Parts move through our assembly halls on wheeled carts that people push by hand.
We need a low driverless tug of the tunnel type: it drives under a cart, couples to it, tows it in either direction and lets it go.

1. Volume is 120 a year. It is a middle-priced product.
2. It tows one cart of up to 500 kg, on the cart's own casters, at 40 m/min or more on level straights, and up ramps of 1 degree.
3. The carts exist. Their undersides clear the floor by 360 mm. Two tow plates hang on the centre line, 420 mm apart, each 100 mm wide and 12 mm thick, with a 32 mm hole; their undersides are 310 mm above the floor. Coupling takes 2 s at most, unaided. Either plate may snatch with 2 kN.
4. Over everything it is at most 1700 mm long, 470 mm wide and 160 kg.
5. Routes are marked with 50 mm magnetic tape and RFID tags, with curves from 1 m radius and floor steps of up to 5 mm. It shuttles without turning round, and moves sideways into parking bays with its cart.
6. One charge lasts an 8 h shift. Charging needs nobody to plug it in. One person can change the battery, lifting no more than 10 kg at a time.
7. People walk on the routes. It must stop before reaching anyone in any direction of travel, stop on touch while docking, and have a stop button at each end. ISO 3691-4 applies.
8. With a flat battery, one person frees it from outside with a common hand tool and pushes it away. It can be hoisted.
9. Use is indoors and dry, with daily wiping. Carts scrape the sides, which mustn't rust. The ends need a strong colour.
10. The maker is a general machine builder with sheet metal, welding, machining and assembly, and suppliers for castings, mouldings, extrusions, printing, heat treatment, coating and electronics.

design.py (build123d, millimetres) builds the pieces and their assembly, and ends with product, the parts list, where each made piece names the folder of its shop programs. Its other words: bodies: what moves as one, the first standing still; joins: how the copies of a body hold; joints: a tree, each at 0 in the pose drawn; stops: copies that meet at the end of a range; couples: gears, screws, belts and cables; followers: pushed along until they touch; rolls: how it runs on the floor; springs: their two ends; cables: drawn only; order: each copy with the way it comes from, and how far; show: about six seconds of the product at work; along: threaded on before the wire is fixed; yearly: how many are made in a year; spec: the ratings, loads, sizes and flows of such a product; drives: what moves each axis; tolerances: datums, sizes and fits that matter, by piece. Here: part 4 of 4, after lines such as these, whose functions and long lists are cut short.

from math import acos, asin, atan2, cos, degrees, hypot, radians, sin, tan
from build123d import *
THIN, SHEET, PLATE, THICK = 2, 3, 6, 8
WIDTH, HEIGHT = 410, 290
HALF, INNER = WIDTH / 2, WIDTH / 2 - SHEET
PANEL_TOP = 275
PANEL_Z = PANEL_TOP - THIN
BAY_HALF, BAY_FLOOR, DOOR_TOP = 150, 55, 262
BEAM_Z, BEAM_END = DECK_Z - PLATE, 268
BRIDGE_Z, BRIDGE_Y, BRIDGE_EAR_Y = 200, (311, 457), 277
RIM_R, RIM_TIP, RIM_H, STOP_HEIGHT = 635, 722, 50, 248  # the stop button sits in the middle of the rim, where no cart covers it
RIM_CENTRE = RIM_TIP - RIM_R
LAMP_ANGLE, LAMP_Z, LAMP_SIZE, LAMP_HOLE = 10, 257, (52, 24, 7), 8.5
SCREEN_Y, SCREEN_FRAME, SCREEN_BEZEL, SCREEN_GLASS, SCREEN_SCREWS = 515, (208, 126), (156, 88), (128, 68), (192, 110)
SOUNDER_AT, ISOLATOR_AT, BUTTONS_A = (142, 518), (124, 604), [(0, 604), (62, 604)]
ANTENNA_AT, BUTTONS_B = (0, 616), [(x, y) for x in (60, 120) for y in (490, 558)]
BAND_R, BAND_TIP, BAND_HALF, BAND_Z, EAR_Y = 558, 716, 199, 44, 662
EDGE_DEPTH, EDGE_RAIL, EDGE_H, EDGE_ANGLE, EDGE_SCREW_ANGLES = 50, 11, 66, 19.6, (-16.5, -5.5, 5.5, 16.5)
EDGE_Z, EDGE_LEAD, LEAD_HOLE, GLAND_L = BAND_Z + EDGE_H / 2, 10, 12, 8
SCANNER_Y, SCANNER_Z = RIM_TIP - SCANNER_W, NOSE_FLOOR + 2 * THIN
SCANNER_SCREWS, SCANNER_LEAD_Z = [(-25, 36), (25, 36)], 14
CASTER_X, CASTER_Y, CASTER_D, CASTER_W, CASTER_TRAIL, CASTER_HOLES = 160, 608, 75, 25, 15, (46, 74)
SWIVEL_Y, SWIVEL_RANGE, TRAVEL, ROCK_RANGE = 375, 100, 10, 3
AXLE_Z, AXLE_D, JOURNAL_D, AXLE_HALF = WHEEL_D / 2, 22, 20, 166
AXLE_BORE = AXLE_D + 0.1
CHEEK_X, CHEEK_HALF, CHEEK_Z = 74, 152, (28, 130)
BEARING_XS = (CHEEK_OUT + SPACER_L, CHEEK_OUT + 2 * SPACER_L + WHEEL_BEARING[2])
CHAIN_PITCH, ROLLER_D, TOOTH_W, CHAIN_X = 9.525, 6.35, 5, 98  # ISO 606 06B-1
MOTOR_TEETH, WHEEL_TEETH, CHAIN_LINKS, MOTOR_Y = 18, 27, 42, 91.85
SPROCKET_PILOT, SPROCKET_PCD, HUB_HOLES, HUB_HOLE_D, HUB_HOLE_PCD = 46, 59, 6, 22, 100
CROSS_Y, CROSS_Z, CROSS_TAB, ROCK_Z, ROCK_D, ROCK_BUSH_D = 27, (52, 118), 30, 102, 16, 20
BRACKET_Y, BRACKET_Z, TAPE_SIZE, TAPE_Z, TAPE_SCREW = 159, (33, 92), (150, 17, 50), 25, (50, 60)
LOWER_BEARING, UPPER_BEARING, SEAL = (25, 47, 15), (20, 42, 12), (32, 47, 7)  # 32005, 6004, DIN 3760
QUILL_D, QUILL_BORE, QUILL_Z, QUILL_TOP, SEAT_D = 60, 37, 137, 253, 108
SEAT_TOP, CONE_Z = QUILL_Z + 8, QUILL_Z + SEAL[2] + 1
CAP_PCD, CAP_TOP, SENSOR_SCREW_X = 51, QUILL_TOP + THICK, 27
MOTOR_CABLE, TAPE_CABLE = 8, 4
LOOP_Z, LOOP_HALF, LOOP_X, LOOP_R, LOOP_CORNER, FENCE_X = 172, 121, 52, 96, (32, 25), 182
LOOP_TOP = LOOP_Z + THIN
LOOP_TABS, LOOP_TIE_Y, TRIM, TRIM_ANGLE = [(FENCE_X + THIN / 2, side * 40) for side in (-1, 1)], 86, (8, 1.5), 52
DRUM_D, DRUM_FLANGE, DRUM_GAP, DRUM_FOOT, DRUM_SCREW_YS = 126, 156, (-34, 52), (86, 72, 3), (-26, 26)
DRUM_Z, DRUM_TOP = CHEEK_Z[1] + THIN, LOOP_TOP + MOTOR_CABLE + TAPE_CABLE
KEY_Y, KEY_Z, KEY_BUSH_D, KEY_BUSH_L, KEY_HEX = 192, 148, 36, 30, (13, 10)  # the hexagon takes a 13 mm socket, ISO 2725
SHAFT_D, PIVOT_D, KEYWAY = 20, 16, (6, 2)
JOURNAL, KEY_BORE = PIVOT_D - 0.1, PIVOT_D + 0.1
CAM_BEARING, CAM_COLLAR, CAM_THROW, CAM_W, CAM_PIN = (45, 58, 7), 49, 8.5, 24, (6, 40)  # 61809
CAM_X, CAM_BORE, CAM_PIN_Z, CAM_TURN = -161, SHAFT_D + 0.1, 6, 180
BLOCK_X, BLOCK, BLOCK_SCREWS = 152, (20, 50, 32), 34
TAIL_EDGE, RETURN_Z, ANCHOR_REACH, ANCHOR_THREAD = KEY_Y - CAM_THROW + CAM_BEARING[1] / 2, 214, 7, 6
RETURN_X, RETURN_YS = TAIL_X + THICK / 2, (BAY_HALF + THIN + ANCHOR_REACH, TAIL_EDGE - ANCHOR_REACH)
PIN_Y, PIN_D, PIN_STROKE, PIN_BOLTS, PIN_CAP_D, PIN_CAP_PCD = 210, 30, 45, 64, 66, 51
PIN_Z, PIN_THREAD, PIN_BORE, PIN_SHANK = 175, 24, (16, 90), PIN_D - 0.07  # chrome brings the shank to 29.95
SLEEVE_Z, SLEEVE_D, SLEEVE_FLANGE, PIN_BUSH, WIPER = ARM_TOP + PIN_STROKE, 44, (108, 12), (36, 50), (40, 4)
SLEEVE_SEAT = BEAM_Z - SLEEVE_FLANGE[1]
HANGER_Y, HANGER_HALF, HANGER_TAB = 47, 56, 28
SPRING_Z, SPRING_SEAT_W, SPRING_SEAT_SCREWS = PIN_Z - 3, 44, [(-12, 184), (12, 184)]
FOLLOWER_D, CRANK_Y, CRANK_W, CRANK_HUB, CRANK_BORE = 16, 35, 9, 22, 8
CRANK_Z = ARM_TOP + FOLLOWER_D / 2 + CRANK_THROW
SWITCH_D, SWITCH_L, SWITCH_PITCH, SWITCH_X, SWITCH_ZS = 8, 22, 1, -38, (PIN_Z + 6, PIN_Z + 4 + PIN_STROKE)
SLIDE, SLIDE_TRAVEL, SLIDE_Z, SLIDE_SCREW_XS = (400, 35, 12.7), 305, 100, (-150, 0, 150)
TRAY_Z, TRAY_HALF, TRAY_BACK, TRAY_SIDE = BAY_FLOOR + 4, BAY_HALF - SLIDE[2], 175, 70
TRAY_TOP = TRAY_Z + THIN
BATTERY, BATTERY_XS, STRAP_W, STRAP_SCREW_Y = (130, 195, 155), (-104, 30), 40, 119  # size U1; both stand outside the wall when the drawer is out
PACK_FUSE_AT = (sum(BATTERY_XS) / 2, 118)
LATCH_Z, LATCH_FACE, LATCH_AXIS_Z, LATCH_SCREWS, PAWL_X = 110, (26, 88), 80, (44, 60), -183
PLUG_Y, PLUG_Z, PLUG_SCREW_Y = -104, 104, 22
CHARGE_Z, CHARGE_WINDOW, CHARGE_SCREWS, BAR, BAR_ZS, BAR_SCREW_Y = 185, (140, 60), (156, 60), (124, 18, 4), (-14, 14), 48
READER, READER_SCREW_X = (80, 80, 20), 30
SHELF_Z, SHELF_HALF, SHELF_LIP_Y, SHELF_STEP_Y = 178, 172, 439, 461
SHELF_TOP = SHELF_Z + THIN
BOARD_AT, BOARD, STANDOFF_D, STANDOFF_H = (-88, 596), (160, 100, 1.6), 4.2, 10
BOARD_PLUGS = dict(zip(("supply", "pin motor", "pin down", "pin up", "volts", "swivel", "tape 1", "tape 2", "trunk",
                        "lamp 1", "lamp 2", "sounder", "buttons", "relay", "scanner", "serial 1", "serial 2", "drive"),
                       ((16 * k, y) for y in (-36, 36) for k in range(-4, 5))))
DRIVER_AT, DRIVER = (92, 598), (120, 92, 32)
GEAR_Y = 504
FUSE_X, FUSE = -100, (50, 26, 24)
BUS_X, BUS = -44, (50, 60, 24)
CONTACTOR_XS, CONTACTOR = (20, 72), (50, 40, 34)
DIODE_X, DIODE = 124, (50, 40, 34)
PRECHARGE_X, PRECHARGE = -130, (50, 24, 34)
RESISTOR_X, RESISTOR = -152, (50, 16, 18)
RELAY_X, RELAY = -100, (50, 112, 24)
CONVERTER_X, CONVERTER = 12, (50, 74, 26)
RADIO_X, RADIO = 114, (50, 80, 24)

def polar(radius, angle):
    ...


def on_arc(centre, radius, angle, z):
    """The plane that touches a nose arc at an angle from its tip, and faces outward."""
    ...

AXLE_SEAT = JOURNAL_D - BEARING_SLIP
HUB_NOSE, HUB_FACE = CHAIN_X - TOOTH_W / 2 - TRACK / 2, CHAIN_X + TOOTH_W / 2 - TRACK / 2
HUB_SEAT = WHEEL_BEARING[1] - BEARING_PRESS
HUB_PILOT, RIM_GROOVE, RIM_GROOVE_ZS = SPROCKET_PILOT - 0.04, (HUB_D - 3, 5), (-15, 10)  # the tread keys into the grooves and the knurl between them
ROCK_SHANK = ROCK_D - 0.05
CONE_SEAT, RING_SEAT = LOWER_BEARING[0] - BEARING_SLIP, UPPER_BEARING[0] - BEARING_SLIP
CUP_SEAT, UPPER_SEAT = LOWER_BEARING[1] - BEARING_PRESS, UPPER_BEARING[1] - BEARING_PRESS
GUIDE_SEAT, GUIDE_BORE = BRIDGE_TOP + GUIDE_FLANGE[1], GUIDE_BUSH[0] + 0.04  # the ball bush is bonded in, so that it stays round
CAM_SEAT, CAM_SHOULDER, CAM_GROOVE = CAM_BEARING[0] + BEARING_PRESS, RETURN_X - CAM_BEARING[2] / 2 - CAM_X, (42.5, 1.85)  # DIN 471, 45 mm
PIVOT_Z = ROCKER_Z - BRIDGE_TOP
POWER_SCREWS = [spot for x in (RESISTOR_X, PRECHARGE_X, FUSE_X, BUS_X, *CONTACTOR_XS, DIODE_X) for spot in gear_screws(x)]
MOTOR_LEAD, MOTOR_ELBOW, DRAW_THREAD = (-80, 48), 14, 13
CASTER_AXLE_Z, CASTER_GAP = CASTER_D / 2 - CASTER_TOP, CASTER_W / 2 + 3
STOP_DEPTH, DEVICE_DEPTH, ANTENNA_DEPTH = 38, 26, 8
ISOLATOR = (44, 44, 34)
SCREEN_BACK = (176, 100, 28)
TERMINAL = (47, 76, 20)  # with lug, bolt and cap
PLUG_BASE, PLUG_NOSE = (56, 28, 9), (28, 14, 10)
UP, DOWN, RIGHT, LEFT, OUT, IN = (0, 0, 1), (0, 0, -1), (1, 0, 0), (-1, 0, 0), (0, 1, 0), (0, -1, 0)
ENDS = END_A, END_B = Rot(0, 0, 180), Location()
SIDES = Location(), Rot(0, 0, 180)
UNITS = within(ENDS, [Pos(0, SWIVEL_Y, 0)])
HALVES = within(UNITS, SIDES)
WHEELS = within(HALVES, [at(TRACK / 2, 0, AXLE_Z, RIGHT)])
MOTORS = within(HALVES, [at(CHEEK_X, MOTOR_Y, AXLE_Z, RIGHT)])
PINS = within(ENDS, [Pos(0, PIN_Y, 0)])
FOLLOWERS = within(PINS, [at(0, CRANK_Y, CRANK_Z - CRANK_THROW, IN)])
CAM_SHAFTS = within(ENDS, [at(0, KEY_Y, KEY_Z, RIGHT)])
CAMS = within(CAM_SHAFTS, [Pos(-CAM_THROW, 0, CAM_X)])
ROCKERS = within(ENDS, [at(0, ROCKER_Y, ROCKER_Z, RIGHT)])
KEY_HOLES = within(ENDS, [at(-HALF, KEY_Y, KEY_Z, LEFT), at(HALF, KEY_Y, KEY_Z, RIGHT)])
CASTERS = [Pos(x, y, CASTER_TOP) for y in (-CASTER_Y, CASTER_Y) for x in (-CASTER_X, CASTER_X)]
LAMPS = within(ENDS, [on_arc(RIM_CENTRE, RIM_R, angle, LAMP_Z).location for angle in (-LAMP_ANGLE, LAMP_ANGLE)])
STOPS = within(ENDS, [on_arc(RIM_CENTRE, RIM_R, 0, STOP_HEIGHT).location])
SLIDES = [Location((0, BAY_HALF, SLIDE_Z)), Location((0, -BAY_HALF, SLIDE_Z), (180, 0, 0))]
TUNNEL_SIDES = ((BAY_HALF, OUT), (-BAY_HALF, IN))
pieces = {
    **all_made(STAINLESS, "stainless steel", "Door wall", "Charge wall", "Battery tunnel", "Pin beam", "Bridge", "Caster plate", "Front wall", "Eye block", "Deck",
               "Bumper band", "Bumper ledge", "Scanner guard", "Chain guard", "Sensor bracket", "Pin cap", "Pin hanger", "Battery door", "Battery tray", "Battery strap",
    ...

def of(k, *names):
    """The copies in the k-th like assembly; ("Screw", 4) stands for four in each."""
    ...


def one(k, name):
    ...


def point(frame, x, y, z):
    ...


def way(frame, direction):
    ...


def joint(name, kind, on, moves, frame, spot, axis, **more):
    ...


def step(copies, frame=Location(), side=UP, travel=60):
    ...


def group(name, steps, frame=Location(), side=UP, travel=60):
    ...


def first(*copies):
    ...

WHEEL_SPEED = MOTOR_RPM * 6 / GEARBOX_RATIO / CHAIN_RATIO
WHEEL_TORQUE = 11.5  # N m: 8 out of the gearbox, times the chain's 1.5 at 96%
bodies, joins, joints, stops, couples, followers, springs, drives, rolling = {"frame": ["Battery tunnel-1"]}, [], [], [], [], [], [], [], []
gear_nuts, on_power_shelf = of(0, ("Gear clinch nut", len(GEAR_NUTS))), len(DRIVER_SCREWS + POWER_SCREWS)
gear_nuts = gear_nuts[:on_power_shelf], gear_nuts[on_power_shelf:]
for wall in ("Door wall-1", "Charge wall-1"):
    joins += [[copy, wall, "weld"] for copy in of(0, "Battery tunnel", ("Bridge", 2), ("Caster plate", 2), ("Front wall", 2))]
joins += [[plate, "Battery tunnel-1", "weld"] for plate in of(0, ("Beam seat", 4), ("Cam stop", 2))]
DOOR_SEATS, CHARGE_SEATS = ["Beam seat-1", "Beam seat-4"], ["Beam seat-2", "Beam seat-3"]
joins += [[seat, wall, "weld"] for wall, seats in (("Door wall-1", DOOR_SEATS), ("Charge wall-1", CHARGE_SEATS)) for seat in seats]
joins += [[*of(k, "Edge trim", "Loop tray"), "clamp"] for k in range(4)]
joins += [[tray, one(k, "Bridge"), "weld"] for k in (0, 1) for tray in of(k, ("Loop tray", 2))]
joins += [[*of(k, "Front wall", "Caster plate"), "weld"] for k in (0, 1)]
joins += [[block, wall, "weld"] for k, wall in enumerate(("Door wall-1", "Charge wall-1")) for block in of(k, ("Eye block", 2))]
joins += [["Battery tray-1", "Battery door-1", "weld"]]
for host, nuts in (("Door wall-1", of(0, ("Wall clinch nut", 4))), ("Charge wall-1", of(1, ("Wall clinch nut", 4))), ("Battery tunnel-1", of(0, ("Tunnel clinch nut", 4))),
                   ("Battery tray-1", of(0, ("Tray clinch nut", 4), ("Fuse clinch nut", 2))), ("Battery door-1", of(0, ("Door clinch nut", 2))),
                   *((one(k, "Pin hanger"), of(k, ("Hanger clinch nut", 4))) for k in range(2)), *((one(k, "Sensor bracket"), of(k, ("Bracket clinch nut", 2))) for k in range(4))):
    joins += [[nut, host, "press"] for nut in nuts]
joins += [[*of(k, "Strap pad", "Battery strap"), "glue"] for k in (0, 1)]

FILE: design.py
for k, (end, panel, shelf_copy) in enumerate((("A", "Screen panel-1", "Power shelf-1"), ("B", "Button panel-1", "Logic shelf-1"))):
    unit_at, pin_at = UNITS[k], PINS[k]
    bodies |= {
        f"quill {end}": of(k, "Quill", "Quill cap", ("Quill cap screw", 4), "Swivel sensor", ("Swivel sensor screw", 2),
                           ("Swivel buffer", 2), ("Buffer screw", 2), "Thrust bearing cup", "Swivel seal", "Swivel bearing outer ring"),
        f"post {end}": of(k, "Swivel post", "Rock pin", "Rock pin set screw", "Stop dowel", "Thrust bearing cone", "Swivel bearing inner ring", "Post washer", "Post nut",
                          "Magnet cup", "Swivel magnet"),
        f"drive unit {end}": of(k, ("Drive cheek", 2), ("Drive cross plate", 2), ("Rock bush", 2), "Axle", ("Axle spacer", 4), ("Wheel bearing inner ring", 4),
                                ("Axle washer", 2), ("Axle nut", 2), ("Drive gearmotor", 2), ("Shoulder washer", 4), ("Shoulder screw", 4), ("Motor washer", 4),
                                ("Motor screw", 4), ("Draw screw", 2), ("Drive chain", 2), ("Chain guard", 2), ("Guard screw", 4), "Cable drum", ("Drum screw", 4),
                                ("Sensor bracket", 2), ("Bracket clinch nut", 4), ("Bracket screw", 8), ("Tape sensor", 2), ("Tape sensor screw", 4)),
        f"tow pin {end}": of(k, "Tow pin", "Tow arm"),
        f"pin crank {end}": of(k, "Pin gearmotor shaft", "Pin crank", "Crank set screw", "Follower stud"),
        f"pin roller {end}": of(k, "Follower roller"),
        f"lift cam {end}": of(k, "Cam shaft", "Lift cam", "Cam pin", "Cam stop pin", "Cam bearing inner ring", "Cam circlip"),
        f"lift roller {end}": of(k, "Cam bearing outer ring"),
        f"lift rocker {end}": of(k, "Rocker shaft", ("Rocker arm", 2), "Rocker tail") + of(2 * k + 1, "Spring anchor"),
    }
    joints += [
        joint(f"suspension {end}", "slide", "frame", f"quill {end}", unit_at, (0, 0, BRIDGE_Z), UP, range=[-TRAVEL, TRAVEL], holds_by="load"),
        joint(f"swivel {end}", "hinge", f"quill {end}", f"post {end}", unit_at, (0, 0, BRIDGE_Z), UP, range=[-SWIVEL_RANGE, SWIVEL_RANGE]),
        joint(f"rock {end}", "hinge", f"post {end}", f"drive unit {end}", unit_at, (0, 0, ROCK_Z), OUT, range=[-ROCK_RANGE, ROCK_RANGE], holds_by="load"),
        joint(f"pin crank {end}", "hinge", "frame", f"pin crank {end}", pin_at, (0, HANGER_Y, CRANK_Z), OUT),
        joint(f"pin roller {end}", "hinge", f"pin crank {end}", f"pin roller {end}", FOLLOWERS[k], (0, 0, 6), UP),
        joint(f"tow pin {end}", "slide", "frame", f"tow pin {end}", pin_at, (0, 0, SLEEVE_SEAT), UP, range=[0, PIN_STROKE]),
        joint(f"lift cam {end}", "hinge", "frame", f"lift cam {end}", CAM_SHAFTS[k], (0, 0, 0), UP, range=[-CAM_TURN, 0], after={f"suspension {end}": TRAVEL}),
        joint(f"lift roller {end}", "hinge", f"lift cam {end}", f"lift roller {end}", CAMS[k], (0, 0, CAM_SHOULDER + CAM_BEARING[2] / 2), UP),
        joint(f"lift rocker {end}", "hinge", "frame", f"lift rocker {end}", ROCKERS[k], (0, 0, 0), UP, range=[0, 16]),
    ]
    stops += [
        {"joint": f"suspension {end}", "at": -TRAVEL, "between": of(k, "Quill cap", "Quill guide")},
        {"joint": f"suspension {end}", "at": TRAVEL, "between": of(k, "Quill", "Quill guide")},
        *({"joint": f"swivel {end}", "at": side * SWIVEL_RANGE, "between": [one(k, "Stop dowel"), buffer]} for side, buffer in zip((-1, 1), of(k, ("Swivel buffer", 2)))),
        *({"joint": f"rock {end}", "at": side * ROCK_RANGE, "between": of(k, "Axle", "Swivel post")} for side in (-1, 1)),
        {"joint": f"tow pin {end}", "at": PIN_STROKE, "between": of(k, "Tow arm", "Pin sleeve")},
        *({"joint": f"lift cam {end}", "at": angle, "between": of(k, "Cam stop pin", "Cam stop")} for angle in (-CAM_TURN, 0)),
    ]
    followers += [
        {"joint": f"tow pin {end}", "between": of(k, "Tow arm", "Follower roller"), "toward": 1},  # its spring gives 82 N down and 46 N up
        {"joint": f"lift rocker {end}", "between": of(k, "Rocker tail", "Cam bearing outer ring"), "toward": -1},
    ]
    springs += [
        {"copy": one(k, "Drive spring"), "from": [f"quill {end}", point(unit_at, 0, 0, SEAT_TOP)], "to": ["frame", point(unit_at, 0, 0, BRIDGE_Z)]},
        {"copy": one(k, "Pin spring"), "from": ["frame", point(pin_at, 0, 0, SPRING_Z)], "to": [f"tow pin {end}", point(pin_at, 0, 0, PIN_Z + PIN_BORE[1])]},
        {"copy": one(k, "Return spring"), "from": ["frame", point(ENDS[k], RETURN_X, RETURN_YS[0], RETURN_Z)],
         "to": [f"lift rocker {end}", point(ENDS[k], RETURN_X, RETURN_YS[1], RETURN_Z)]},
    ]
    drives += [{"joint": f"pin crank {end}", "by": of(k, "Pin gearmotor", "Pin gearmotor shaft"), "rated": 4, "peak": 8, "speed": 120}]
    joins += [[cheek, plate, "weld"] for cheek in of(k, ("Drive cheek", 2)) for plate in of(k, ("Drive cross plate", 2))]
    joins += [[lever, one(k, "Rocker shaft"), "weld"] for lever in of(k, ("Rocker arm", 2), "Rocker tail")]
    joins += [[*of(k, "Bumper band", "Bumper ledge"), "weld"], [one(k, "Panel rim"), panel, "weld"]]
    joins += [[*of(k, "Swivel magnet", "Magnet cup"), "glue"], [*of(k, "Magnet cup", "Swivel post"), "glue"], [*of(k, "Guide bush", "Quill guide"), "glue"]]
    joins += [[*of(j, "Key bush circlip", "Key bush"), "snap"] for j in (2 * k, 2 * k + 1)] + [[*of(k, "Cam circlip", "Lift cam"), "snap"]]
    joins += [[insert, shelf_copy, "press"] for insert in of(k, ("Board standoff", 6), ("Shelf clinch nut", 2)) + gear_nuts[k]]
    joins += [[*of(k, *pair), "press"] for pair in (("Keeper dowel", "Quill guide"), ("Pin bush", "Pin sleeve"), ("Stop dowel", "Swivel post"),
                                                    ("Swivel seal", "Quill"), ("Thrust bearing cup", "Quill"), ("Swivel bearing outer ring", "Quill"),
                                                    ("Cam pin", "Lift cam"), ("Cam pin", "Cam shaft"), ("Cam stop pin", "Cam shaft"), ("Cam bearing inner ring", "Lift cam"))]

for k, name in enumerate(("A left", "A right", "B right", "B left")):
    carrier = f"drive unit {name[0]}"
    bodies |= {
        f"wheel {name}": of(k, "Wheel hub", "Wheel tread", "Wheel circlip", "Wheel sprocket", ("Sprocket screw", 4), ("Wheel bearing outer ring", 2)),
        f"motor {name}": of(k, "Drive gearmotor shaft", "Motor sprocket", "Sprocket set screw"),
    }
    joints += [{**joint(f"{part} {name}", "hinge", carrier, f"{part} {name}", frame, (0, 0, 0), UP), "axis": LEFT}
               for part, frame in (("wheel", WHEELS[k]), ("motor", MOTORS[k]))]
    couples += [{"follows": f"motor {name}", "drive": f"wheel {name}", "between": of(k, "Motor sprocket", "Wheel sprocket"), "belt": one(k, "Drive chain")}]
    drives += [{"joint": f"wheel {name}", "by": of(k, "Drive gearmotor", "Drive gearmotor shaft"),
                "rated": WHEEL_TORQUE, "peak": 2 * WHEEL_TORQUE, "speed": WHEEL_SPEED, "brake": True}]
    rolling += [[f"wheel {name}", one(k, "Wheel tread")]]
    joins += [[*of(k, "Wheel tread", "Wheel hub"), "overmould"], [*of(k, "Rock bush", "Drive cross plate"), "press"]]
    joins += [[ring, one(k, "Wheel hub"), "press"] for ring in of(k, ("Wheel bearing outer ring", 2))]

for k, place in enumerate(CASTERS):
    fork, wheel = f"caster fork {k + 1}", f"caster wheel {k + 1}"
    bodies |= {fork: of(k, "Caster fork"), wheel: of(k, "Caster wheel")}
    joints += [joint(f"caster swivel {k + 1}", "hinge", "frame", fork, place, (0, 0, -17), UP),
               joint(wheel, "hinge", fork, wheel, place, (0, CASTER_TRAIL, CASTER_AXLE_Z), LEFT)]
    rolling += [[wheel, one(k, "Caster wheel")]]

bodies |= {
    "battery drawer": of(0, "Battery door", "Battery tray", ("Tray clinch nut", 4), ("Battery", 2), ("Strap pad", 2), ("Battery strap", 2), ("Strap screw", 4),
                         "Pack fuse", ("Fuse clinch nut", 2), ("Pack fuse screw", 2), ("Door clinch nut", 2),
                         "Door pull", ("Pull screw", 2), "Latch body", ("Latch screw", 4), "Drawer plug", ("Plug screw", 2), ("Slide runner", 2), ("Runner screw", 6)),
    "latch": ["Latch pawl-1"],
}
joints += [
    joint("battery drawer", "slide", "frame", "battery drawer", Location(), (0, 0, SLIDE_Z), LEFT, range=[0, SLIDE_TRAVEL], after={"latch": 90}),
    joint("latch", "hinge", "battery drawer", "latch", Location(), (PAWL_X, 0, LATCH_AXIS_Z), RIGHT, range=[0, 90], holds_by=["Latch pawl-1", "Latch body-1"]),
]
stops += [{"joint": "battery drawer", "at": 0, "between": ["Battery tray-1", "Charge wall-1"]},
          {"joint": "battery drawer", "at": SLIDE_TRAVEL, "between": ["Slide runner-1", "Slide rail-1"]}]

FITS = {  # a point on the axis of each seat, journal and sliding face; its size as drawn, and its band
    "Axle": [((0, 0, side * BEARING_XS[1]), AXLE_SEAT, "js7") for side in (-1, 1)],
    "Drive cheek": [((0, AXLE_Z, THICK / 2), AXLE_BORE, "H8")],
    "Drive cross plate": [((0, ROCK_Z, THICK / 2), ROCK_BUSH_D, "H7")],
    "Wheel hub": [((0, 0, 0), HUB_SEAT, "JS7"), ((0, 0, HUB_FACE - 2), HUB_PILOT, "h8")],
    "Wheel sprocket": [((0, 0, TOOTH_W / 2), SPROCKET_PILOT, "H8")],
    "Rock pin": [((0, 0, 0), ROCK_SHANK, "js7")],
    "Swivel post": [((0, 0, CONE_Z + 8), CONE_SEAT, "js7"), ((0, 0, QUILL_TOP - 6), RING_SEAT, "js7"), ((0, 0, QUILL_Z + 4), SEAL[0], "h9"), ((0, 15, ROCK_Z), ROCK_D, "H7")],
    "Quill": [((0, 0, CONE_Z + 8), CUP_SEAT, "JS7"), ((0, 0, QUILL_TOP - 6), UPPER_SEAT, "JS7"), ((0, 0, BRIDGE_Z), QUILL_D, "h5")],
    "Quill guide": [((0, 0, BRIDGE_Z), GUIDE_BORE, "H7")],
    "Tow pin": [((0, 0, BEAM_Z), PIN_SHANK, "js6")],
    "Pin sleeve": [((0, 0, SLEEVE_SEAT), PIN_BUSH[0], "H7")],
    "Pin crank": [((0, 0, 1.5), CRANK_BORE, "H7")],
    "Lift cam": [((0, 0, CAM_SHOULDER + 3), CAM_SEAT, "js7"), ((CAM_THROW, 0, CAM_SHOULDER), CAM_BORE, "H8")],
    "Cam shaft": [((0, 0, side * (HALF - KEY_BUSH_L + 8)), JOURNAL, "h9") for side in (-1, 1)],
    "Key bush": [((0, 0, 8 - KEY_BUSH_L), KEY_BORE, "H10")],
    "Rocker shaft": [((0, 0, side * (BLOCK_X + 10)), JOURNAL, "h9") for side in (-1, 1)],
    "Rocker block": [((0, 0, PIVOT_Z), PIVOT_D, "H8")],
}


def hull_steps():
    return [
        first("Charge wall-1"), step(of(1, ("Wall clinch nut", 4)), side=DOWN), step(of(1, ("Eye block", 2)), side=LEFT),
        *group("tunnel", [first("Battery tunnel-1"), step(of(0, ("Tunnel clinch nut", 2))), step(["Tunnel clinch nut-3"], side=OUT), step(["Tunnel clinch nut-4"], side=IN),
                          *(step(of(k, "Cam stop"), ENDS[k], OUT) for k in (0, 1))], side=LEFT),
        *(move for k in (0, 1) for move in group(f"bridge {k + 1}", [first(one(k, "Bridge")), step(of(k, ("Loop tray", 2)), side=DOWN)], side=LEFT)),
        step(of(0, ("Caster plate", 2)) + CHARGE_SEATS, side=LEFT),
        step(of(0, ("Front wall", 2)), side=LEFT),
        *group("door wall", [first("Door wall-1"), step(of(0, ("Wall clinch nut", 4)), side=DOWN), step(of(0, ("Eye block", 2)), side=RIGHT)], side=LEFT),
        step(DOOR_SEATS, side=RIGHT),
        *(step(of(k, (name, 4)), SIDES[k], side) for k in (0, 1) for name, side in (("Puck screw", LEFT), ("Skid puck", RIGHT), ("Puck washer", RIGHT), ("Puck nut", RIGHT))),
        *(step(of(k, ("Lead grommet", 3)), ENDS[k], OUT, 20) for k in (0, 1)),
        *(step(of(k, "Edge trim"), HALVES[k], LEFT, 20) for k in range(4)),
        *(move for k in (0, 1) for move in ({"put": of(k, ("Tie saddle", 4)), "path": [way(SIDES[k], (60, 0, 0)), (0, 0, 80)]}, step(of(k, ("Saddle screw", 8)), SIDES[k], LEFT))),
        *(move for k in (0, 1) for move in (step(of(k, "Slide rail", "Slide runner"), SLIDES[k], IN), step(of(k, ("Rail screw", 3)), SLIDES[k], OUT, 20))),
        step(["Tag reader-1"], side=DOWN), step(of(0, ("Reader screw", 2)), side=DOWN),
        step(["Drawer socket-1"], side=LEFT), step(of(0, ("Socket screw", 2)), side=RIGHT),
        *group("charging plate", [first("Charge insulator-1"), step(of(0, ("Charge bar", 2)), side=RIGHT), step(of(0, ("Bar sleeve", 4)), side=LEFT),
                                  step(of(0, ("Bar screw", 4)), side=RIGHT), *(step(of(0, (name, 4)), side=LEFT) for name in ("Insulator washer", "Insulator nut"))], side=LEFT),
        step(of(0, ("Insulator screw", 4)), side=RIGHT), *(step(of(1, (name, 4)), side=LEFT) for name in ("Insulator washer", "Insulator nut")),
        *(step(of(k, "Caster top", "Caster fork", "Caster wheel"), side=DOWN, travel=110) for k in range(4)),
        step(of(0, ("Caster screw", 16)), side=DOWN, travel=100),
    ]


def pin_steps(k):
    at_pin = PINS[k]
    return [
        *group(f"pin module {k + 1}", [
            first(one(k, "Pin sleeve")), step(of(k, "Pin bush")), step(of(k, "Pin wiper")), step(of(k, "Pin cap")), step(of(k, ("Pin cap screw", 4))),
            *group(f"pin and arm {k + 1}", [first(one(k, "Tow pin")), step(of(k, "Tow arm"), side=DOWN)], side=DOWN, travel=80),
            *group(f"pin drive {k + 1}", [
                first(one(k, "Pin hanger")), step(of(k, ("Hanger clinch nut", 4)), side=DOWN, travel=20),
                step(of(k, "Pin gearmotor", "Pin gearmotor shaft"), at_pin, OUT), step(of(k, ("Pin motor screw", 4)), at_pin, IN),
                step(of(k, ("Pin switch", 2)), at_pin, OUT), step(of(k, ("Switch nut", 2)), at_pin, OUT),
                *group(f"crank {k + 1}", [first(one(k, "Pin crank")), step(of(k, "Follower stud", "Follower roller"), at_pin, IN)], at_pin, IN),
                step(of(k, "Crank set screw"), travel=20),
            ], at_pin, OUT, 90),
            step(of(k, ("Hanger screw", 4))),
            *group(f"spring {k + 1}", [first(one(k, "Spring seat")), step(of(k, "Spring guide")), step(of(k, "Spring guide screw"), side=DOWN),
                                       step(of(k, "Pin spring"), travel=100)], side=DOWN, travel=200),
            step(of(k, ("Seat screw", 2)), at_pin, OUT),
            step(of(k, "Pin beam")), step(of(k, ("Sleeve screw", 2))),
        ], travel=160),  # it drops in from above, and comes out that way once the deck is off
        step(of(k, ("Beam screw", 4))),
    ]


def lift_steps(k):
    end, (left_arm, right_arm), (left_block, right_block) = ENDS[k], of(k, ("Rocker arm", 2)), of(k, ("Rocker block", 2))
    return [
        *group(f"guide {k + 1}", [first(one(k, "Quill guide")), step(of(k, "Guide bush"), travel=90), step(of(k, "Keeper dowel"))], travel=140),
        step(of(k, ("Guide screw", 4))),
        {"group": f"rocker {k + 1}", "steps": [first(one(k, "Rocker shaft")), step([left_arm], end, LEFT, 120), step([right_arm], end, RIGHT, 120),
                                               step(of(k, "Rocker tail"), end, LEFT), step([left_block], end, LEFT), step([right_block], end, RIGHT)]},
        step([f"@rocker {k + 1}"], travel=170),
        step(of(k, ("Block screw", 4))),
        step(of(2 * k, "Spring anchor"), end, OUT, 15), step(of(2 * k + 1, "Spring anchor"), end, IN, 15),
        {"put": of(k, "Return spring"), "in_place": "opened"},  # stretched and hooked in
        *group(f"cam shaft {k + 1}", [first(one(k, "Cam shaft")), *group(f"cam {k + 1}", [
            first(one(k, "Lift cam")), step(of(k, "Cam bearing inner ring", "Cam bearing outer ring"), end, RIGHT), step(of(k, "Cam circlip"), end, RIGHT, 20),
        ], end, LEFT, 80), step(of(k, "Cam pin"), end, IN), step(of(k, "Cam stop pin"), end, OUT)], side=DOWN, travel=160),
        *(step(of(j, "Key bush"), KEY_HOLES[j]) for j in (2 * k, 2 * k + 1)),
        *(step(of(j, "Key bush circlip"), KEY_HOLES[j], DOWN, 28) for j in (2 * k, 2 * k + 1)),
    ]


def wheel_steps(j):
    half, (inner_spacer, middle_spacer) = HALVES[j], of(j, ("Axle spacer", 2))
    inner, outer = (of(2 * j + i, "Wheel bearing inner ring", "Wheel bearing outer ring") for i in (0, 1))
    return [
        step([inner_spacer], half, RIGHT, 100),
        *group(f"wheel {j + 1}", [
            first(one(j, "Wheel hub")), {"put": of(j, "Wheel tread"), "in_place": "poured"},  # vulcanised on the hub
            step(inner, half, RIGHT), step([middle_spacer], half, RIGHT), step(outer, half, RIGHT), step(of(j, "Wheel circlip"), half, RIGHT, 20),
            step(of(j, "Wheel sprocket"), half, LEFT), step(of(j, ("Sprocket screw", 4)), half, LEFT),
        ], half, RIGHT, 90),
        step(of(j, "Axle washer"), half, RIGHT), step(of(j, "Axle nut"), half, RIGHT),
        {"put": of(j, "Drive chain"), "in_place": "threaded"},
        step(of(j, "Draw screw"), half, OUT),  # turned finger tight, it draws the motor along its slots until the chain is taut
        step(of(j, ("Motor washer", 2)), half, RIGHT), step(of(j, ("Motor screw", 2)), half, RIGHT),
        step(of(j, "Chain guard")), step(of(j, ("Guard screw", 2))),
    ]


def motor_steps(j):
    half = HALVES[j]
    return [
        {"put": of(j, "Drive gearmotor", "Drive gearmotor shaft"), "path": [way(half, (-30, 0, 0)), (0, 0, -130)]},
        step(of(j, ("Shoulder washer", 2)), half, RIGHT), step(of(j, ("Shoulder screw", 2)), half, RIGHT),
        step(of(j, "Motor sprocket"), half, RIGHT), step(of(j, "Sprocket set screw")),
        *group(f"bracket {j + 1}", [first(one(j, "Sensor bracket")), step(of(j, ("Bracket clinch nut", 2)), half, IN)], half, OUT),
        step(of(2 * j, ("Bracket screw", 2)), half, LEFT), step(of(2 * j + 1, ("Bracket screw", 2)), half, RIGHT),
        step(of(j, "Tape sensor"), half, OUT), step(of(j, ("Tape sensor screw", 2)), half, OUT),
    ]


def drive_steps(k):
    here, halves = UNITS[k], (2 * k, 2 * k + 1)
    return [
        *group(f"drive unit {k + 1}", [
            first(one(2 * k, "Drive cheek")), step(of(k, ("Drive cross plate", 2)), here, LEFT), step(of(2 * k + 1, "Drive cheek"), here, LEFT),
            *(step(of(j, "Rock bush"), HALVES[j], IN, 20) for j in halves),
            step(of(k, "Axle"), here, RIGHT, 260),
            *group(f"swivel {k + 1}", [
                first(one(k, "Swivel post")), step(of(k, "Stop dowel"), here, RIGHT), step(of(k, "Magnet cup")), step(of(k, "Swivel magnet")),
                *group(f"quill {k + 1}", [first(one(k, "Quill")), step(of(k, "Thrust bearing cone", "Thrust bearing cup"), side=DOWN),  # packed with grease for life
                                          step(of(k, "Swivel seal"), side=DOWN), step(of(k, ("Swivel buffer", 2)), side=DOWN), step(of(k, ("Buffer screw", 2)), side=DOWN)], travel=140),
                step(of(k, "Swivel bearing inner ring", "Swivel bearing outer ring")),
                step(of(k, "Post washer")), step(of(k, "Post nut")),  # set to take up the bearings' play
            ]),
            step(of(k, "Rock pin"), here, OUT, 80), step(of(k, "Rock pin set screw"), here, LEFT, 150),
            *(move for j in halves for move in motor_steps(j)),
            *(move for j in halves for move in wheel_steps(j)),
            step(of(k, "Cable drum"), travel=140), step(of(k, ("Drum screw", 4))), step(of(k, "Drive spring"), travel=130),
        ], side=DOWN, travel=260),
        step(of(k, "Quill cap")), step(of(k, ("Quill cap screw", 4))), step(of(k, "Swivel sensor")), step(of(k, ("Swivel sensor screw", 2))),
    ]


def nose_steps(k, shelf_copy, gear, screws):
    end = ENDS[k]
    return [
        *group(f"scanner {k + 1}", [first(one(k, "Scanner guard")), step(of(k, "Obstacle scanner", "Scanner window"), end, OUT, 80),
                                    step(of(k, ("Scanner screw", 2)), end, IN)], end, OUT, 100),
        step(of(k, ("Scanner foot screw", 2))),
        *group(f"bumper {k + 1}", [first(one(k, "Bumper band")), step(of(k, "Bumper ledge")), step(of(k, "Safety edge"), end, OUT),
                                   *(step(of(4 * k + i, "Edge screw"), end, -on_arc(0, BAND_R, angle, 0).z_dir) for i, angle in enumerate(EDGE_SCREW_ANGLES))], end, OUT, 100),
        step(of(k, ("Bumper screw", 2))),
        *group(f"shelf {k + 1}", [first(shelf_copy), step(of(k, ("Board standoff", 6)) + gear_nuts[k], side=DOWN), step(of(k, ("Shelf clinch nut", 2)), end, IN),
                                  step(of(k, "Control board", "Motor driver") + gear), step(of(k, ("Board screw", 6), ("Driver screw", 4)) + screws)], travel=140),
        step(of(k, ("Shelf screw", 2))), step(of(k, ("Shelf front screw", 2)), end, OUT),
    ]


def panel_steps(k, panel, devices, nuts, more=()):
    lamps = (2 * k, 2 * k + 1)
    return [
        *group(f"panel {k + 1}", [
            first(panel), step(of(k, "Panel rim"), side=DOWN),
            step(of(k, "Emergency stop button", "Emergency stop head"), STOPS[k]), step(of(k, "Stop washer"), STOPS[k], DOWN), step(nuts[:1], STOPS[k], DOWN),
            step(devices), step(nuts[1:], side=DOWN), *more,
            *(step(of(j, "Lamp"), LAMPS[j]) for j in lamps), *(step(of(j, name), LAMPS[j], DOWN, 20) for j in lamps for name in ("Lamp washer", "Lamp nut")),
        ], travel=70),
        step(of(k, ("Panel screw", 4))),
    ]


order = [
    *hull_steps(),
    *(move for steps in (lift_steps, pin_steps, drive_steps) for k in (0, 1) for move in steps(k)),
    *nose_steps(0, "Power shelf-1", of(0, "Main fuse", "Terminal block", ("Contactor", 2), "Charge diode", "Precharge relay", "Precharge resistor"),
                of(0, ("Power gear screw", len(POWER_SCREWS)))),
    *nose_steps(1, "Logic shelf-1", of(0, "Safety relay", "Converter", "Radio"), of(0, ("Logic gear screw", 6))),
    *panel_steps(0, "Screen panel-1", of(0, "Sounder", ("Push button", 2)), of(0, ("Ring nut", 4)), [
        step(["Isolator switch-1"], side=DOWN), step(["Isolator knob-1"]),
        step(["Touch screen-1"], side=DOWN), step(["Screen frame-1"]), step(of(0, ("Screen screw", 4)), side=DOWN)]),
    *panel_steps(1, "Button panel-1", ["Antenna-1", *of(0, ("Push button", 6))[2:]], of(0, ("Ring nut", 10))[4:]),
    {"group": "drawer", "steps": [
        first("Battery tray-1"), step(["Battery door-1"], side=LEFT), step(of(0, ("Tray clinch nut", 4), ("Fuse clinch nut", 2)), side=DOWN),
        step(of(0, ("Door clinch nut", 2)), side=RIGHT), step(["Pack fuse-1"], travel=90), step(of(0, ("Pack fuse screw", 2)), travel=90),
        step(["Door pull-1"], side=LEFT), step(of(0, ("Pull screw", 2)), side=LEFT),
        step(["Drawer plug-1"], side=RIGHT), step(of(0, ("Plug screw", 2)), side=LEFT)]},
    step(["@drawer"], side=LEFT, travel=WIDTH), *(step(of(k, ("Runner screw", 3)), SLIDES[k], IN, 20) for k in (0, 1)),
    # Latch and batteries go in with the drawer drawn out, and it slides home with its latch open; here it stays shut
    {"put": ["Latch body-1", "Latch pawl-1"], "path": [(11, 0, 0), (0, 0, 30), (40, 0, 0), (0, 0, 200)]}, step(of(0, ("Latch screw", 4)), side=RIGHT),
    step(of(0, ("Battery", 2)), travel=240),
    *(move for k in (0, 1) for move in group(f"strap {k + 1}", [first(one(k, "Battery strap")), step(of(k, "Strap pad"), side=DOWN, travel=170)], travel=240)),
    step(of(0, ("Strap screw", 4)), travel=240),
    {"put": ["Conduit-1"], "path": [(20, 0, 0), (0, 0, 80)]},
    *(step(of(k, "Tunnel grommet", "Conduit grommet"), side=side, travel=20) for k, (_, side) in enumerate(TUNNEL_SIDES)),
    step(["Deck-1"]), step(of(0, ("Deck screw", 8), ("Eye bolt", 4))),
]


# Terminals, in the coordinates of their own end
def far(x, y, z):
    """A place at the other end."""
    return -x, -y, z


def plug(name, aside=0):
    x, y = BOARD_PLUGS[name]
    return BOARD_AT[0] + x + aside, BOARD_AT[1] + y, SHELF_Z + STANDOFF_H + BOARD[2] + (11 if name in ("supply", "pin motor") else 7)


def terminal(x, size, row, k=0):
    return x + 12 * k, GEAR_Y + 20 * row, SHELF_TOP + size[2]


def fuse(row):
    return terminal(FUSE_X, FUSE, row)


def bus(row, k):
    return terminal(BUS_X, BUS, row, k)


def contactor(n, row, k):
    return terminal(CONTACTOR_XS[n - 1], CONTACTOR, row, k)


def diode(row, k):
    return terminal(DIODE_X, DIODE, row, k)


def precharge(row, k):
    return terminal(PRECHARGE_X, PRECHARGE, row, k)


def resistor(row):
    return terminal(RESISTOR_X, RESISTOR, row)


def relay(row, k):
    return terminal(RELAY_X, RELAY, row, k)


def converter(row, k):
    return terminal(CONVERTER_X, CONVERTER, row, k)


def radio(row, k):
    return terminal(RADIO_X, RADIO, row, k)


def driver(k, row=0):
    return DRIVER_AT[0] + 24 * k, DRIVER_AT[1] - 34 + 16 * row, SHELF_TOP + DRIVER[2]


def device(spot, aside=0, depth=DEVICE_DEPTH):
    return spot[0] + aside, spot[1], PANEL_TOP - depth


def isolator(aside):
    return device(ISOLATOR_AT, aside, THIN + ISOLATOR[2])


POLE_XS, POLE_Y, POLE_Z = (BATTERY_XS[0] + TERMINAL[0], BATTERY_XS[1] - TERMINAL[0]), TERMINAL[1] + 8, TRAY_TOP + BATTERY[2] + TERMINAL[2] / 2


def socket(side):
    return INNER - 10, PLUG_Y + 12 * side, PLUG_Z + PLUG_BASE[1] / 2


def charge_stud(z):
    return INNER - THICK - 6, -BAR_SCREW_Y - 2, CHARGE_Z + z


def lamp_lead(side):
    x, y = polar(RIM_R - 10, 90 - LAMP_ANGLE)
    return side * x, RIM_CENTRE + y, LAMP_Z


def scanner_lead(side):
    return 2 * side, SCANNER_Y - GLAND_L, SCANNER_Z + SCANNER_LEAD_Z


def pin_switch(z):
    return SWITCH_X, PIN_Y + HANGER_Y + 0.4 + SWITCH_L, z


PIN_MOTOR_END, SWIVEL_LEAD = (88, PIN_Y + HANGER_Y + SHEET + 16, CRANK_Z - 4), (-12, SWIVEL_Y + 16, CAP_TOP + 9)
EDGE_BACK = (0, BAND_TIP - GLAND_L, EDGE_Z)
STOP_BACK = (0, RIM_TIP - STOP_DEPTH, STOP_HEIGHT)
SCREEN_SOCKET, READER_SIDE = (-SCREEN_BACK[0] / 2, SCREEN_Y + 41, PANEL_Z - 17), (0, READER[1] / 2, BAY_FLOOR - THIN - 9)

RED, BLACK, ORANGE, GREY, YELLOW, VIOLET = (f"{colour} plastic" for colour in ("#c02020", "#161616", "#e07818", "#8a8d90", "#d8c020", "#6a3c96"))


def rounded(body, frame, d, corners):
    """Points and directions along a path whose corners are rounded to three diameters."""
    corners = [Vector(corner) for corner in corners]
    ways = [(b - a).normalized() for a, b in zip(corners, corners[1:])]
    marks = [(corners[0], ways[0])]
    for corner, before, after in zip(corners[1:], ways, ways[1:]):
        reach = 3 * d * tan(radians(before.get_angle(after)) / 2)
        marks += [(corner - before * reach, before), (corner + after * reach, after)]
    marks.append((corners[-1], ways[-1]))
    apart = [mark for mark, last in zip(marks, [None, *marks]) if not last or (mark[0] - last[0]).length > 1]
    return [[body, point(frame, *spot), way(frame, tuple(heading))] for spot, heading in apart]


def lead(frame, d, finish, *corners, body="frame", start=None):
    through = rounded(body, frame, d, corners)
    through[0][0] = start or body
    return {"d": d, "finish": finish, "through": through}


# On a drive unit, the way of each motor's and tape sensor's cable to its tie on the drum. Both ties face the nose; the outer motor's cables
# wind off to the left and the inner motor's to the right, each tape cable laced on top of its motor's
RUN_Z, STACK = AXLE_Z + MOTOR_LEAD[1], (MOTOR_CABLE + TAPE_CABLE) / 2
WRAP_R, STRAND_X, LOOP_ZS = (DRUM_D + MOTOR_CABLE) / 2, FENCE_X - MOTOR_CABLE / 2, (LOOP_TOP + MOTOR_CABLE / 2, DRUM_TOP - TAPE_CABLE / 2)
ELBOW_X, TAPE_Y, TAPE_GLAND_Z = CHEEK_X + MOTOR_LEAD[0] + MOTOR_ELBOW, BRACKET_Y + TAPE_SIZE[1] / 2, TAPE_Z + TAPE_SIZE[2] + 6
CROSS_R, RUN_X, RISER_XS, TIE_X = WRAP_R + MOTOR_CABLE, -64, (32, -15), 12
TO_DRUM = {
    ("motor", -1): [(ELBOW_X, MOTOR_Y, RUN_Z), (RISER_XS[0], MOTOR_Y, RUN_Z), (RISER_XS[0], CROSS_R, LOOP_ZS[0]), (-TIE_X, CROSS_R, LOOP_ZS[0])],
    ("tape", -1): [(0, TAPE_Y, TAPE_GLAND_Z), (0, TAPE_Y, RUN_Z + STACK), (RISER_XS[0] + STACK, MOTOR_Y - STACK, RUN_Z + STACK),
                   (RISER_XS[0] + STACK, CROSS_R - STACK, LOOP_ZS[1]), (-TIE_X, CROSS_R, LOOP_ZS[1])],
    ("motor", 1): [(-ELBOW_X, -MOTOR_Y, RUN_Z), (RUN_X, -MOTOR_Y, RUN_Z), (RUN_X, WRAP_R, RUN_Z), (RISER_XS[1], WRAP_R, RUN_Z), (RISER_XS[1], WRAP_R, LOOP_ZS[0]),
                   (TIE_X, WRAP_R, LOOP_ZS[0])],
    ("tape", 1): [(0, -TAPE_Y, TAPE_GLAND_Z), (0, -TAPE_Y, 108), (RUN_X, -TAPE_Y, 108), (RUN_X, -140, 108), (RUN_X, -116, RUN_Z + STACK), (RUN_X, WRAP_R, RUN_Z + STACK),
                  (RISER_XS[1] - STACK, WRAP_R, RUN_Z + STACK), (RISER_XS[1] - STACK, WRAP_R, LOOP_ZS[1]), (TIE_X, WRAP_R, LOOP_ZS[1])],
}


def loop(k, source, side, rise_y, *corners):
    """From the tie a quarter turn round the drum, back in a half circle, along the fence to its tie, and up beside the shelf.
    Its 360 mm between the ties roll on and off the drum as the unit swivels, and always lie on drum and fence."""
    d, finish, z = (MOTOR_CABLE, ORANGE, LOOP_ZS[0]) if source == "motor" else (TAPE_CABLE, GREY, LOOP_ZS[1])
    bend = (STRAND_X - WRAP_R) / 2
    on_drum = [(polar(WRAP_R, angle), 0, polar(1, angle - 90)) for angle in (40, 0)]
    in_bend = [(Vector(WRAP_R + bend, 0) + polar(bend, angle), rise, polar(1, angle + 90)) for angle, rise in ((210, TRIM[1]), (235, TRIM[1]), (270, 0), (315, 0))]  # over the trim
    rolling_part = [["frame", point(UNITS[k], side * x, y, z + rise), way(UNITS[k], (side * u, v, 0))] for (x, y, *_), rise, (u, v) in on_drum + in_bend]
    onward = [(side * STRAND_X, SWIVEL_Y, z), (side * STRAND_X, rise_y, z), (side * STRAND_X, rise_y, corners[0][2]), *corners]
    return {"d": d, "finish": finish, "through": rounded(f"drive unit {'AB'[k]}", UNITS[k], d, TO_DRUM[source, side]) + rolling_part + rounded("frame", ENDS[k], d, onward)}

# Rails
#   Battery, 25.6 V, 40 A, 1280 Wh: two LiFePO4 blocks in series through the 50 A pack fuse, drawer plug, main fuse, isolator, terminal block; 6 mm2 cores.
#   Charging, 29 V, 20 A: charge bars, ideal diode, the main fuse's outlet. That is the battery's side of the isolator, so a vehicle that is switched off
#     charges and stays dead. The diode keeps the bars dead without a charger.
#   Drives, 2 x 20 A: terminal block, contactors 1 and 2 in series, a 25 A fuse for each motor driver; 2 x 2.5 mm2.
#   Precharge, 2.6 A at most: relay and 10 ohm across contactor 2. Contactor 1 closes without load, the relay fills the 5 mF of drivers and boards
#     for 0.3 s, and contactor 2 closes on under 0.1 V.
#   Pin motors, 2 x 1.5 A: a 5 A fuse behind the same contactors, to the third pole of each board's supply plug; they return by the common minus.
#   Logic, 24 V, 4 A: 5 A fuse in the terminal block, converter (off under 21 V), both control boards, the safety relay and, through its leads, the drivers' logic.
#     Each board makes 5 V and 3.3 V.
#   Brakes, 24 V, 1 A: from the logic rail through two contacts of the safety relay in series, to each driver's brake supply terminal. The DC links can't feed them.
# Loads
#   Drive motors with their brakes and encoders: a channel each of their end's motor driver, by one high-flex hybrid cable.
#   Pin motors: the switch on their end's board, started softly; they run on 0.35 s past a pin switch, to dead centre.
#   Pin switches, swivel encoders, buttons and the scanners' warning fields: its inputs. Board A also measures the bars at the diode and the pack at the terminal block.
#   Tape sensors, tag reader, screen and radio: its RS-485 plugs, which also feed them. Lamps and sounder: its outputs.
#   CAN joins the boards and the motor drivers. There is no fan. Power runs along the charge wall, signals along the door wall, in a conduit over the drawer.
# Stop circuit
#   Both stop buttons, both safety edges and both scanners' OSSD pairs go to the safety relay. On each of them it drops both drivers' STO channels and opens the
#   brake rail, so the spring brakes close whatever firmware or back-EMF do. Buttons and edges also drop both contactors, and the worms hold the pins.
#   Each contactor and the precharge relay has a lead of its own, for its coil and its NC feedback contact: if one has welded, the relay doesn't reset.
#   Board B reads and resets the relay, and asks it for a scanner field, which it grants by the encoders' speed. With a 500 kg cart the wheels brake at 0.75 m/s2
#   after 0.12 s: 0.5 m from full speed, in a field of 1 m; 15 mm from 5 m/min, the most that the short docking field allows, in the edges' 24 mm of overtravel.
#   By the swivel encoders the boards keep to 30 m/min in curves, and to 5 m/min with a unit past 45 degrees.
#   When a cart's casters stand against a step and the start stalls, they back off 0.3 m and take it at 15 m/min, but never sideways.
# The panels' leads let them rise 120 mm, and those of the pin modules 160, to be unplugged. Ties grip the bundles at the saddles, tie holes, drums and fences;
# ties, lacing, lugs and plugs aren't drawn
cables = [
    # In the drawer
    *(lead(END_B, 6, RED, (x, POLE_Y, POLE_Z), (x, PACK_FUSE_AT[1], POLE_Z), (x, PACK_FUSE_AT[1], TRAY_TOP + FUSE[2]), body="battery drawer") for x in POLE_XS),
    *(lead(END_B, 6, colour, (x, -POLE_Y, POLE_Z), (x, y - 14, POLE_Z), (x, y - 14, PLUG_Z), (120, y - 14, PLUG_Z), (156, y, PLUG_Z), (TRAY_BACK, y, PLUG_Z), body="battery drawer")
      for x, y, colour in zip(POLE_XS, (PLUG_Y - 6, PLUG_Y + 6), (BLACK, RED))),
    # Battery rail
    lead(END_A, 6, RED, far(*socket(1)), (-192, 92, 252), (-144, 92, 252), (-144, 484, 252), (-100, 484, 252), fuse(-1)),
    lead(END_A, 6, BLACK, far(*socket(-1)), (-192, 116, 264), (-148, 116, 264), (-148, 440, 264), (-56, 440, 264), (-56, 440, 224), (-56, 484, 224), bus(-1, -1)),
    lead(END_A, 6, RED, fuse(0.85), (-100, 521, 264), (-100, 604, 264), (-100, 604, 216), (112, 604, 216), isolator(-12)),
    lead(END_A, 6, RED, bus(1, -1), (-56, 524, 228), (-56, 572, 228), (-56, 572, 268), (-56, 644, 268), (136, 644, 268), (136, 644, 216), (136, 604, 216), isolator(12)),
    # Drive rail, and the pin motors' rail behind it
    lead(END_A, 6, RED, bus(1, 0), (-44, 524, 236), (8, 524, 236), contactor(1, 1, -1)),
    lead(END_A, 6, RED, contactor(1, -1, 1), (32, 484, 236), (84, 484, 236), contactor(2, -1, 1)),
    lead(END_A, 6, RED, contactor(2, 1, -1), (60, 524, 236), (20, 524, 236), (20, 484, 236), (-20, 484, 236), bus(-1, 2)),
    lead(END_A, 8, BLACK, bus(1, 2), (-20, 524, 240), (-20, 472, 240), (92, 472, 240), (92, 564, 240), driver(0)),
    lead(END_A, 8, BLACK, bus(-1, -2), (-68, 484, 236), (-68, 416, 236), (-152, 416, 236), (-152, 340, 236), (-152, 320, 256), (-152, 116, 256), (-152, 100, 268),
         (-152, -444, 268), (-92, -444, 268), (-92, -564, 268), far(*driver(0))),
    lead(END_A, 3, RED, bus(1, 1), (-32, 524, 216), (-32, 584, 216), (-148, 584, 216), (-148, 560, 216), plug("supply", 4)),
    lead(END_A, 3, RED, bus(0.8, 1), (-32, 520, 236), (-32, 448, 236), (-160, 448, 236), (-160, 432, 236), (-160, 412, 248), (-160, -448, 248), (-160, -448, 224),
         (148, -448, 224), (148, -560, 224), far(*plug("supply", 4))),
    # Precharge
    lead(END_A, 3, RED, contactor(1, -0.8, 1), (32, 488, 224), (32, 506, 224), (-136, 506, 224), (-136, 484, 224), precharge(-1, -0.5)),
    lead(END_A, 3, RED, precharge(1, -0.5), (-136, 524, 226), (-154, 524, 226), resistor(1)),
    lead(END_A, 3, RED, resistor(-1), (-152, 484, 212), (-152, 464, 212), (-20, 464, 212), (-20, 482, 212), bus(-1.1, 2)),
    # Charging
    lead(END_A, 6, RED, far(*charge_stud(BAR_ZS[1])), (-188, 100, 199), (-148, 100, 199), (-148, 100, 244), (-148, 184, 244), (-56, 184, 244), (-56, 184, 204),
         (136, 184, 204), (136, 184, 252), (136, 484, 252), diode(-1, 1)),
    lead(END_A, 6, RED, diode(1, 1), (136, 524, 236), (104, 524, 236), (92, 524, 232), (56, 524, 232), (56, 576, 232), (-100, 576, 232), (-100, 527, 232), fuse(1.15)),
    lead(END_A, 6, BLACK, far(*charge_stud(BAR_ZS[0])), (-188, 88, 171), (-168, 108, 171), (-168, 144, 171), (-168, 144, 266), (-168, 432, 266), (-44, 432, 266),
         (-44, 432, 224), (-44, 484, 224), bus(-1, 0)),
    lead(END_A, 3, GREY, diode(1, 0), (124, 524, 228), (124, 584, 228), (44, 584, 228), (28, 584, 212), (-86, 584, 212), (-86, 560, 212), plug("volts", 2)),
    lead(END_A, 3, GREY, bus(1, -2), (-68, 524, 216), (-68, 542, 216), (-90, 542, 216), (-90, 560, 216), plug("volts", -2)),
    # Logic rail and CAN
    lead(END_A, 5, BLACK, bus(-1, 1), (-32, 484, 220), (-32, 428, 220), (-112, 428, 220), (-112, 428, 260), (-144, 428, 260), (-144, -484, 260), (-144, -484, 224),
         (-24, -484, 224), far(*converter(-1, 1))),
    lead(END_B, 4, BLACK, converter(1, -1), (0, 524, 220), (-88, 524, 220), (-88, 500, 220), (-156, 500, 220), (-156, 560, 220), plug("supply", -4)),
    lead(END_B, 4, BLACK, converter(-1, 0), (12, 484, 220), (12, 444, 220), (160, 444, 220), (160, 444, 272), (160, -276, 272), (160, -276, 216), (188, -276, 216),
         (188, -560, 216), (156, -560, 216), far(*plug("supply", -4))),
    lead(END_B, 4, BLACK, converter(-1, -1), (0, 484, 220), (-64, 484, 220), relay(-1, 3)),
    lead(END_B, 4, VIOLET, plug("trunk"), (-24, 560, 268), (-160, 560, 268), (-160, -560, 268), (-96, -560, 268), (-96, -560, 240), (24, -560, 240), far(*plug("trunk"))),
    # Stop circuit
    lead(END_B, 4, YELLOW, relay(1, 2), (-76, 530, 220), (-76, 530, 248), (-76, 644, 248), (0, 644, 248), STOP_BACK),
    lead(END_B, 4, YELLOW, relay(-1, -3), (-136, 484, 256), (-160, 484, 256), (-160, -336, 256), (-160, -336, 220), (-160, -634, 220), (-160, -634, 248),
         (0, -634, 248), far(*STOP_BACK)),
    lead(END_B, 4, YELLOW, EDGE_BACK, (0, 612, EDGE_Z), (0, 612, 140), (-60, 612, 140), (-60, 652, 140), (-60, 652, 216), (-64, 524, 216), relay(1, 3)),
    lead(END_B, 4, YELLOW, far(*EDGE_BACK), (0, -612, EDGE_Z), (0, -612, 140), (-60, -612, 140), (-60, -652, 140), (-60, -652, 224), (-156, -652, 224),
         (-156, -652, 260), (-156, 336, 260), (-156, 336, 216), (-124, 336, 216), (-124, 484, 216), relay(-1, -2)),
    lead(END_B, 4, YELLOW, scanner_lead(1), (2, 622, 130), (52, 622, 130), (52, 652, 130), (52, 652, 232), (52, 540, 232), (-88, 540, 232), (-88, 524, 220), relay(1, 1)),
    lead(END_B, 4, YELLOW, far(*scanner_lead(1)), (-2, -622, 130), (-52, -622, 130), (-52, -652, 130), (-52, -652, 232), (-52, -574, 232), (-52, -574, 264),
         (-156, -574, 264), (-156, 524, 264), (-124, 524, 264), relay(1, -2)),
    lead(END_B, 4, YELLOW, driver(-2), (44, 564, 228), (-100, 564, 228), (-100, 524, 228), relay(1, 0)),
    lead(END_B, 4, YELLOW, far(*driver(-2)), (-44, -564, 224), (-44, -540, 224), (-172, -540, 224), (-172, -540, 260), (-172, 496, 260), (-112, 496, 260),
         (-112, 524, 260), relay(1, -1)),
    lead(END_B, 4, YELLOW, relay(-1, 1), (-88, 484, 260), (-88, 460, 260), (-160, 460, 260), (-160, -392, 260), (-160, -392, 228), (-60, -392, 228), (-60, -484, 228),
         far(*contactor(2, -1, -1))),
    lead(END_B, 4, YELLOW, relay(-1, 0), (-100, 484, 228), (-100, 454, 228), (-164, 454, 228), (-164, 454, 264), (-164, -400, 264), (-164, -400, 228), (-164, -500, 228),
         (-32, -500, 228), (-32, -524, 228), far(*contactor(1, 1, 1))),
    lead(END_B, 4, YELLOW, relay(-1, -4), (-148, 484, 220), (-164, 440, 220), (-164, 440, 256), (-164, -424, 256), (-164, -424, 232), (-164, -456, 232), (124, -456, 232),
         (124, -484, 232), far(*precharge(-1, 0.5))),
    # STO channels, brake rail and logic supply of each driver
    lead(END_B, 5, YELLOW, relay(1, 4), (-52, 524, 236), (-52, 580, 236), (44, 580, 236), driver(-2, 1)),
    lead(END_B, 5, YELLOW, relay(1, -4), (-148, 524, 232), (-169, 500, 232), (-169, 500, 266), (-169, -548, 266), (-169, -548, 236), (-44, -548, 236), (-44, -580, 236),
         far(*driver(-2, 1))),
    lead(END_B, 3, GREY, relay(1, -3), (-136, 524, 220), (-136, 556, 220), (-88, 556, 220), (-88, 632, 220), plug("relay")),
    # Screen, sounder, radio, tag reader and buttons
    lead(END_A, 4, GREY, plug("serial 1"), (-56, 632, 244), (-128, 632, 244), (-128, 588, 244), (-128, 576, 256), (-128, 556, 256), SCREEN_SOCKET),
    lead(END_A, 3, GREY, plug("sounder"), (-120, 632, 216), (-120, 592, 216), (148, 592, 216), (148, 520, 216), (148, 520, 236), (140, 520, 244), device(SOUNDER_AT, -2)),
    lead(END_B, 4, GREY, radio(1, -0.5), (108, 524, 228), (108, 632, 228), (-56, 632, 228), plug("serial 1")),
    lead(END_B, 3, BLACK, radio(1, 0.5), (120, 524, 240), (72, 524, 240), (72, 644, 240), (0, 644, 240), (0, 616, 240), device(ANTENNA_AT, 0, ANTENNA_DEPTH)),
    lead(END_B, 4, GREY, READER_SIDE, (0, 156, 44), (-112, 156, 44), (-112, 156, 268), (-112, 420, 268), (-64, 420, 268), (-64, 556, 268),
         (-40, 556, 268), (-40, 556, 220), (-40, 632, 220), plug("serial 2")),
    lead(END_A, 3, GREY, plug("buttons"), (-104, 632, 212), (-104, 572, 212), (-104, 572, 236), (-60, 572, 236), (-60, 604, 236), (-4, 604, 236),
         device(BUTTONS_A[0], -4)),
    lead(END_A, 3, GREY, device(BUTTONS_A[0], 4), (4, 604, 236), (62, 604, 236), device(BUTTONS_A[1])),
    lead(END_B, 3, GREY, plug("buttons"), (-104, 632, 236), (56, 632, 236), (56, 558, 236), device(BUTTONS_B[1], -4)),
    lead(END_B, 3, GREY, device(BUTTONS_B[1], 4), (64, 558, 236), (64, 490, 236), device(BUTTONS_B[0], 4)),
    lead(END_B, 3, GREY, device(BUTTONS_B[0], -4), (56, 490, 232), (116, 490, 232), device(BUTTONS_B[2], -4)),
    lead(END_B, 3, GREY, device(BUTTONS_B[2], 4), (124, 490, 236), (124, 558, 236), device(BUTTONS_B[3], 4)),
]
for k, (name, end) in enumerate(zip("AB", ENDS)):
    cables += [
        loop(k, "motor", 1, 492, (140, 530, 236), (140, 564, 236), driver(2)),
        loop(k, "motor", -1, 544, (116, 564, 240), driver(1)),
        loop(k, "tape", 1, 480, (154, 480, 224), (154, 536, 224), (-40, 536, 224), (-40, 560, 224), plug("tape 2")),
        loop(k, "tape", -1, 532, (-56, 560, 224), plug("tape 1")),
        lead(end, 4, GREY, SWIVEL_LEAD, (-12, 398, 270), (-12, 412, 278), (-12, 432, 278), (-108, 432, 278), (-108, 408, 278), (-108, 408, 216), (-108, 560, 216),
             (-72, 560, 216), plug("swivel"), start=f"quill {name}"),
        lead(end, 4, BLACK, PIN_MOTOR_END, (112, 276, 209.5), (112, 276, 252), (112, 448, 252), (112, 448, 226), (112, 516, 226), (-136, 516, 226), (-136, 560, 226),
             plug("pin motor")),
        lead(end, 3, GREY, pin_switch(SWITCH_ZS[0]), (-38, 289, 181), (-32, 289, 204), (-32, 289, 260), (-120, 289, 260), (-120, 400, 260), (-120, 400, 216),
             (-120, 560, 216), plug("pin down")),
        lead(end, 3, GREY, pin_switch(SWITCH_ZS[1]), (-38, 289, 224), (-38, 289, 254), (-114, 289, 254), (-114, 396, 254), (-114, 396, 220), (-114, 456, 220),
             (-104, 540, 220), (-104, 560, 220), plug("pin up")),
        lead(end, 4, GREY, scanner_lead(-1), (-2, 622, 130), (-52, 622, 130), (-52, 652, 130), (-52, 652, 224), (-72, 632, 224), plug("scanner")),
        lead(end, 4, GREY, lamp_lead(-1), (-100, 654, 256), (-100, 608, 256), (-180, 608, 256), (-180, 632, 256), (-152, 632, 256), plug("lamp 1")),
        lead(end, 4, GREY, lamp_lead(1), (100, 654, 256), (100, 632, 256), (12, 632, 256), (4, 632, 260), (-136, 632, 260), plug("lamp 2")),
        lead(end, 4, VIOLET, plug("drive"), (-24, 632, 224), (68, 632, 224), (68, 564, 224), driver(-1)),
    ]

product = {
    "name": "Two-way tunnel tow AGV",
    "yearly": 120,
    "pieces": pieces,
    "bodies": bodies,
    "joins": joins,
    "joints": joints,
    "stops": stops,
    "couples": couples,
    "followers": followers,
    "springs": springs,
    "drives": drives,
    "rolls": {"along": OUT, "wheels": rolling},
    "tolerances": {name: {"general": "ISO 2768-mK", "features": [{"at": spot, "d": d, "size": size} for spot, d, size in fits]} for name, fits in FITS.items()},
    "cables": cables,
    "order": order,
    "show": [
        {"move": {"roll": 300}, "seconds": 1.2},
        {"move": {"pin crank A": 180, "pin crank B": 180}, "seconds": 1.5},
        {"move": {"roll": -300}, "seconds": 1.2},
        {"move": {"pin crank A": 360, "pin crank B": 360}, "seconds": 1.5},
        {"move": {"swivel A": 90, "swivel B": -90}, "seconds": 0.8},
        {"move": {"swivel A": 0, "swivel B": 0}, "seconds": 0.8},
    ],
    "spec": {
        "grams": 140000,
        "size": [2 * (BAND_TIP + EDGE_DEPTH), WIDTH, None],
        # The mean draw of a shift: 47 W of electronics, 24 W for the brakes while it moves (70%), 150 W towing (40%), 35 W running empty (30%)
        "volts": 24, "watts": 135, "run_hours": 8,
        "loads": [{"on": one(k, "Tow pin"), "newtons": 2000, "way": way(PINS[k], OUT), "at": point(PINS[k], 0, 0, HEIGHT)} for k in (0, 1)],  # a 500 kg cart, snatched
        "work": [{"drive": f"pin crank {end}", "by": "motor", "out": f"tow pin {end}", "travel": PIN_STROKE, "rated": 4000} for end in "AB"],
    },
}
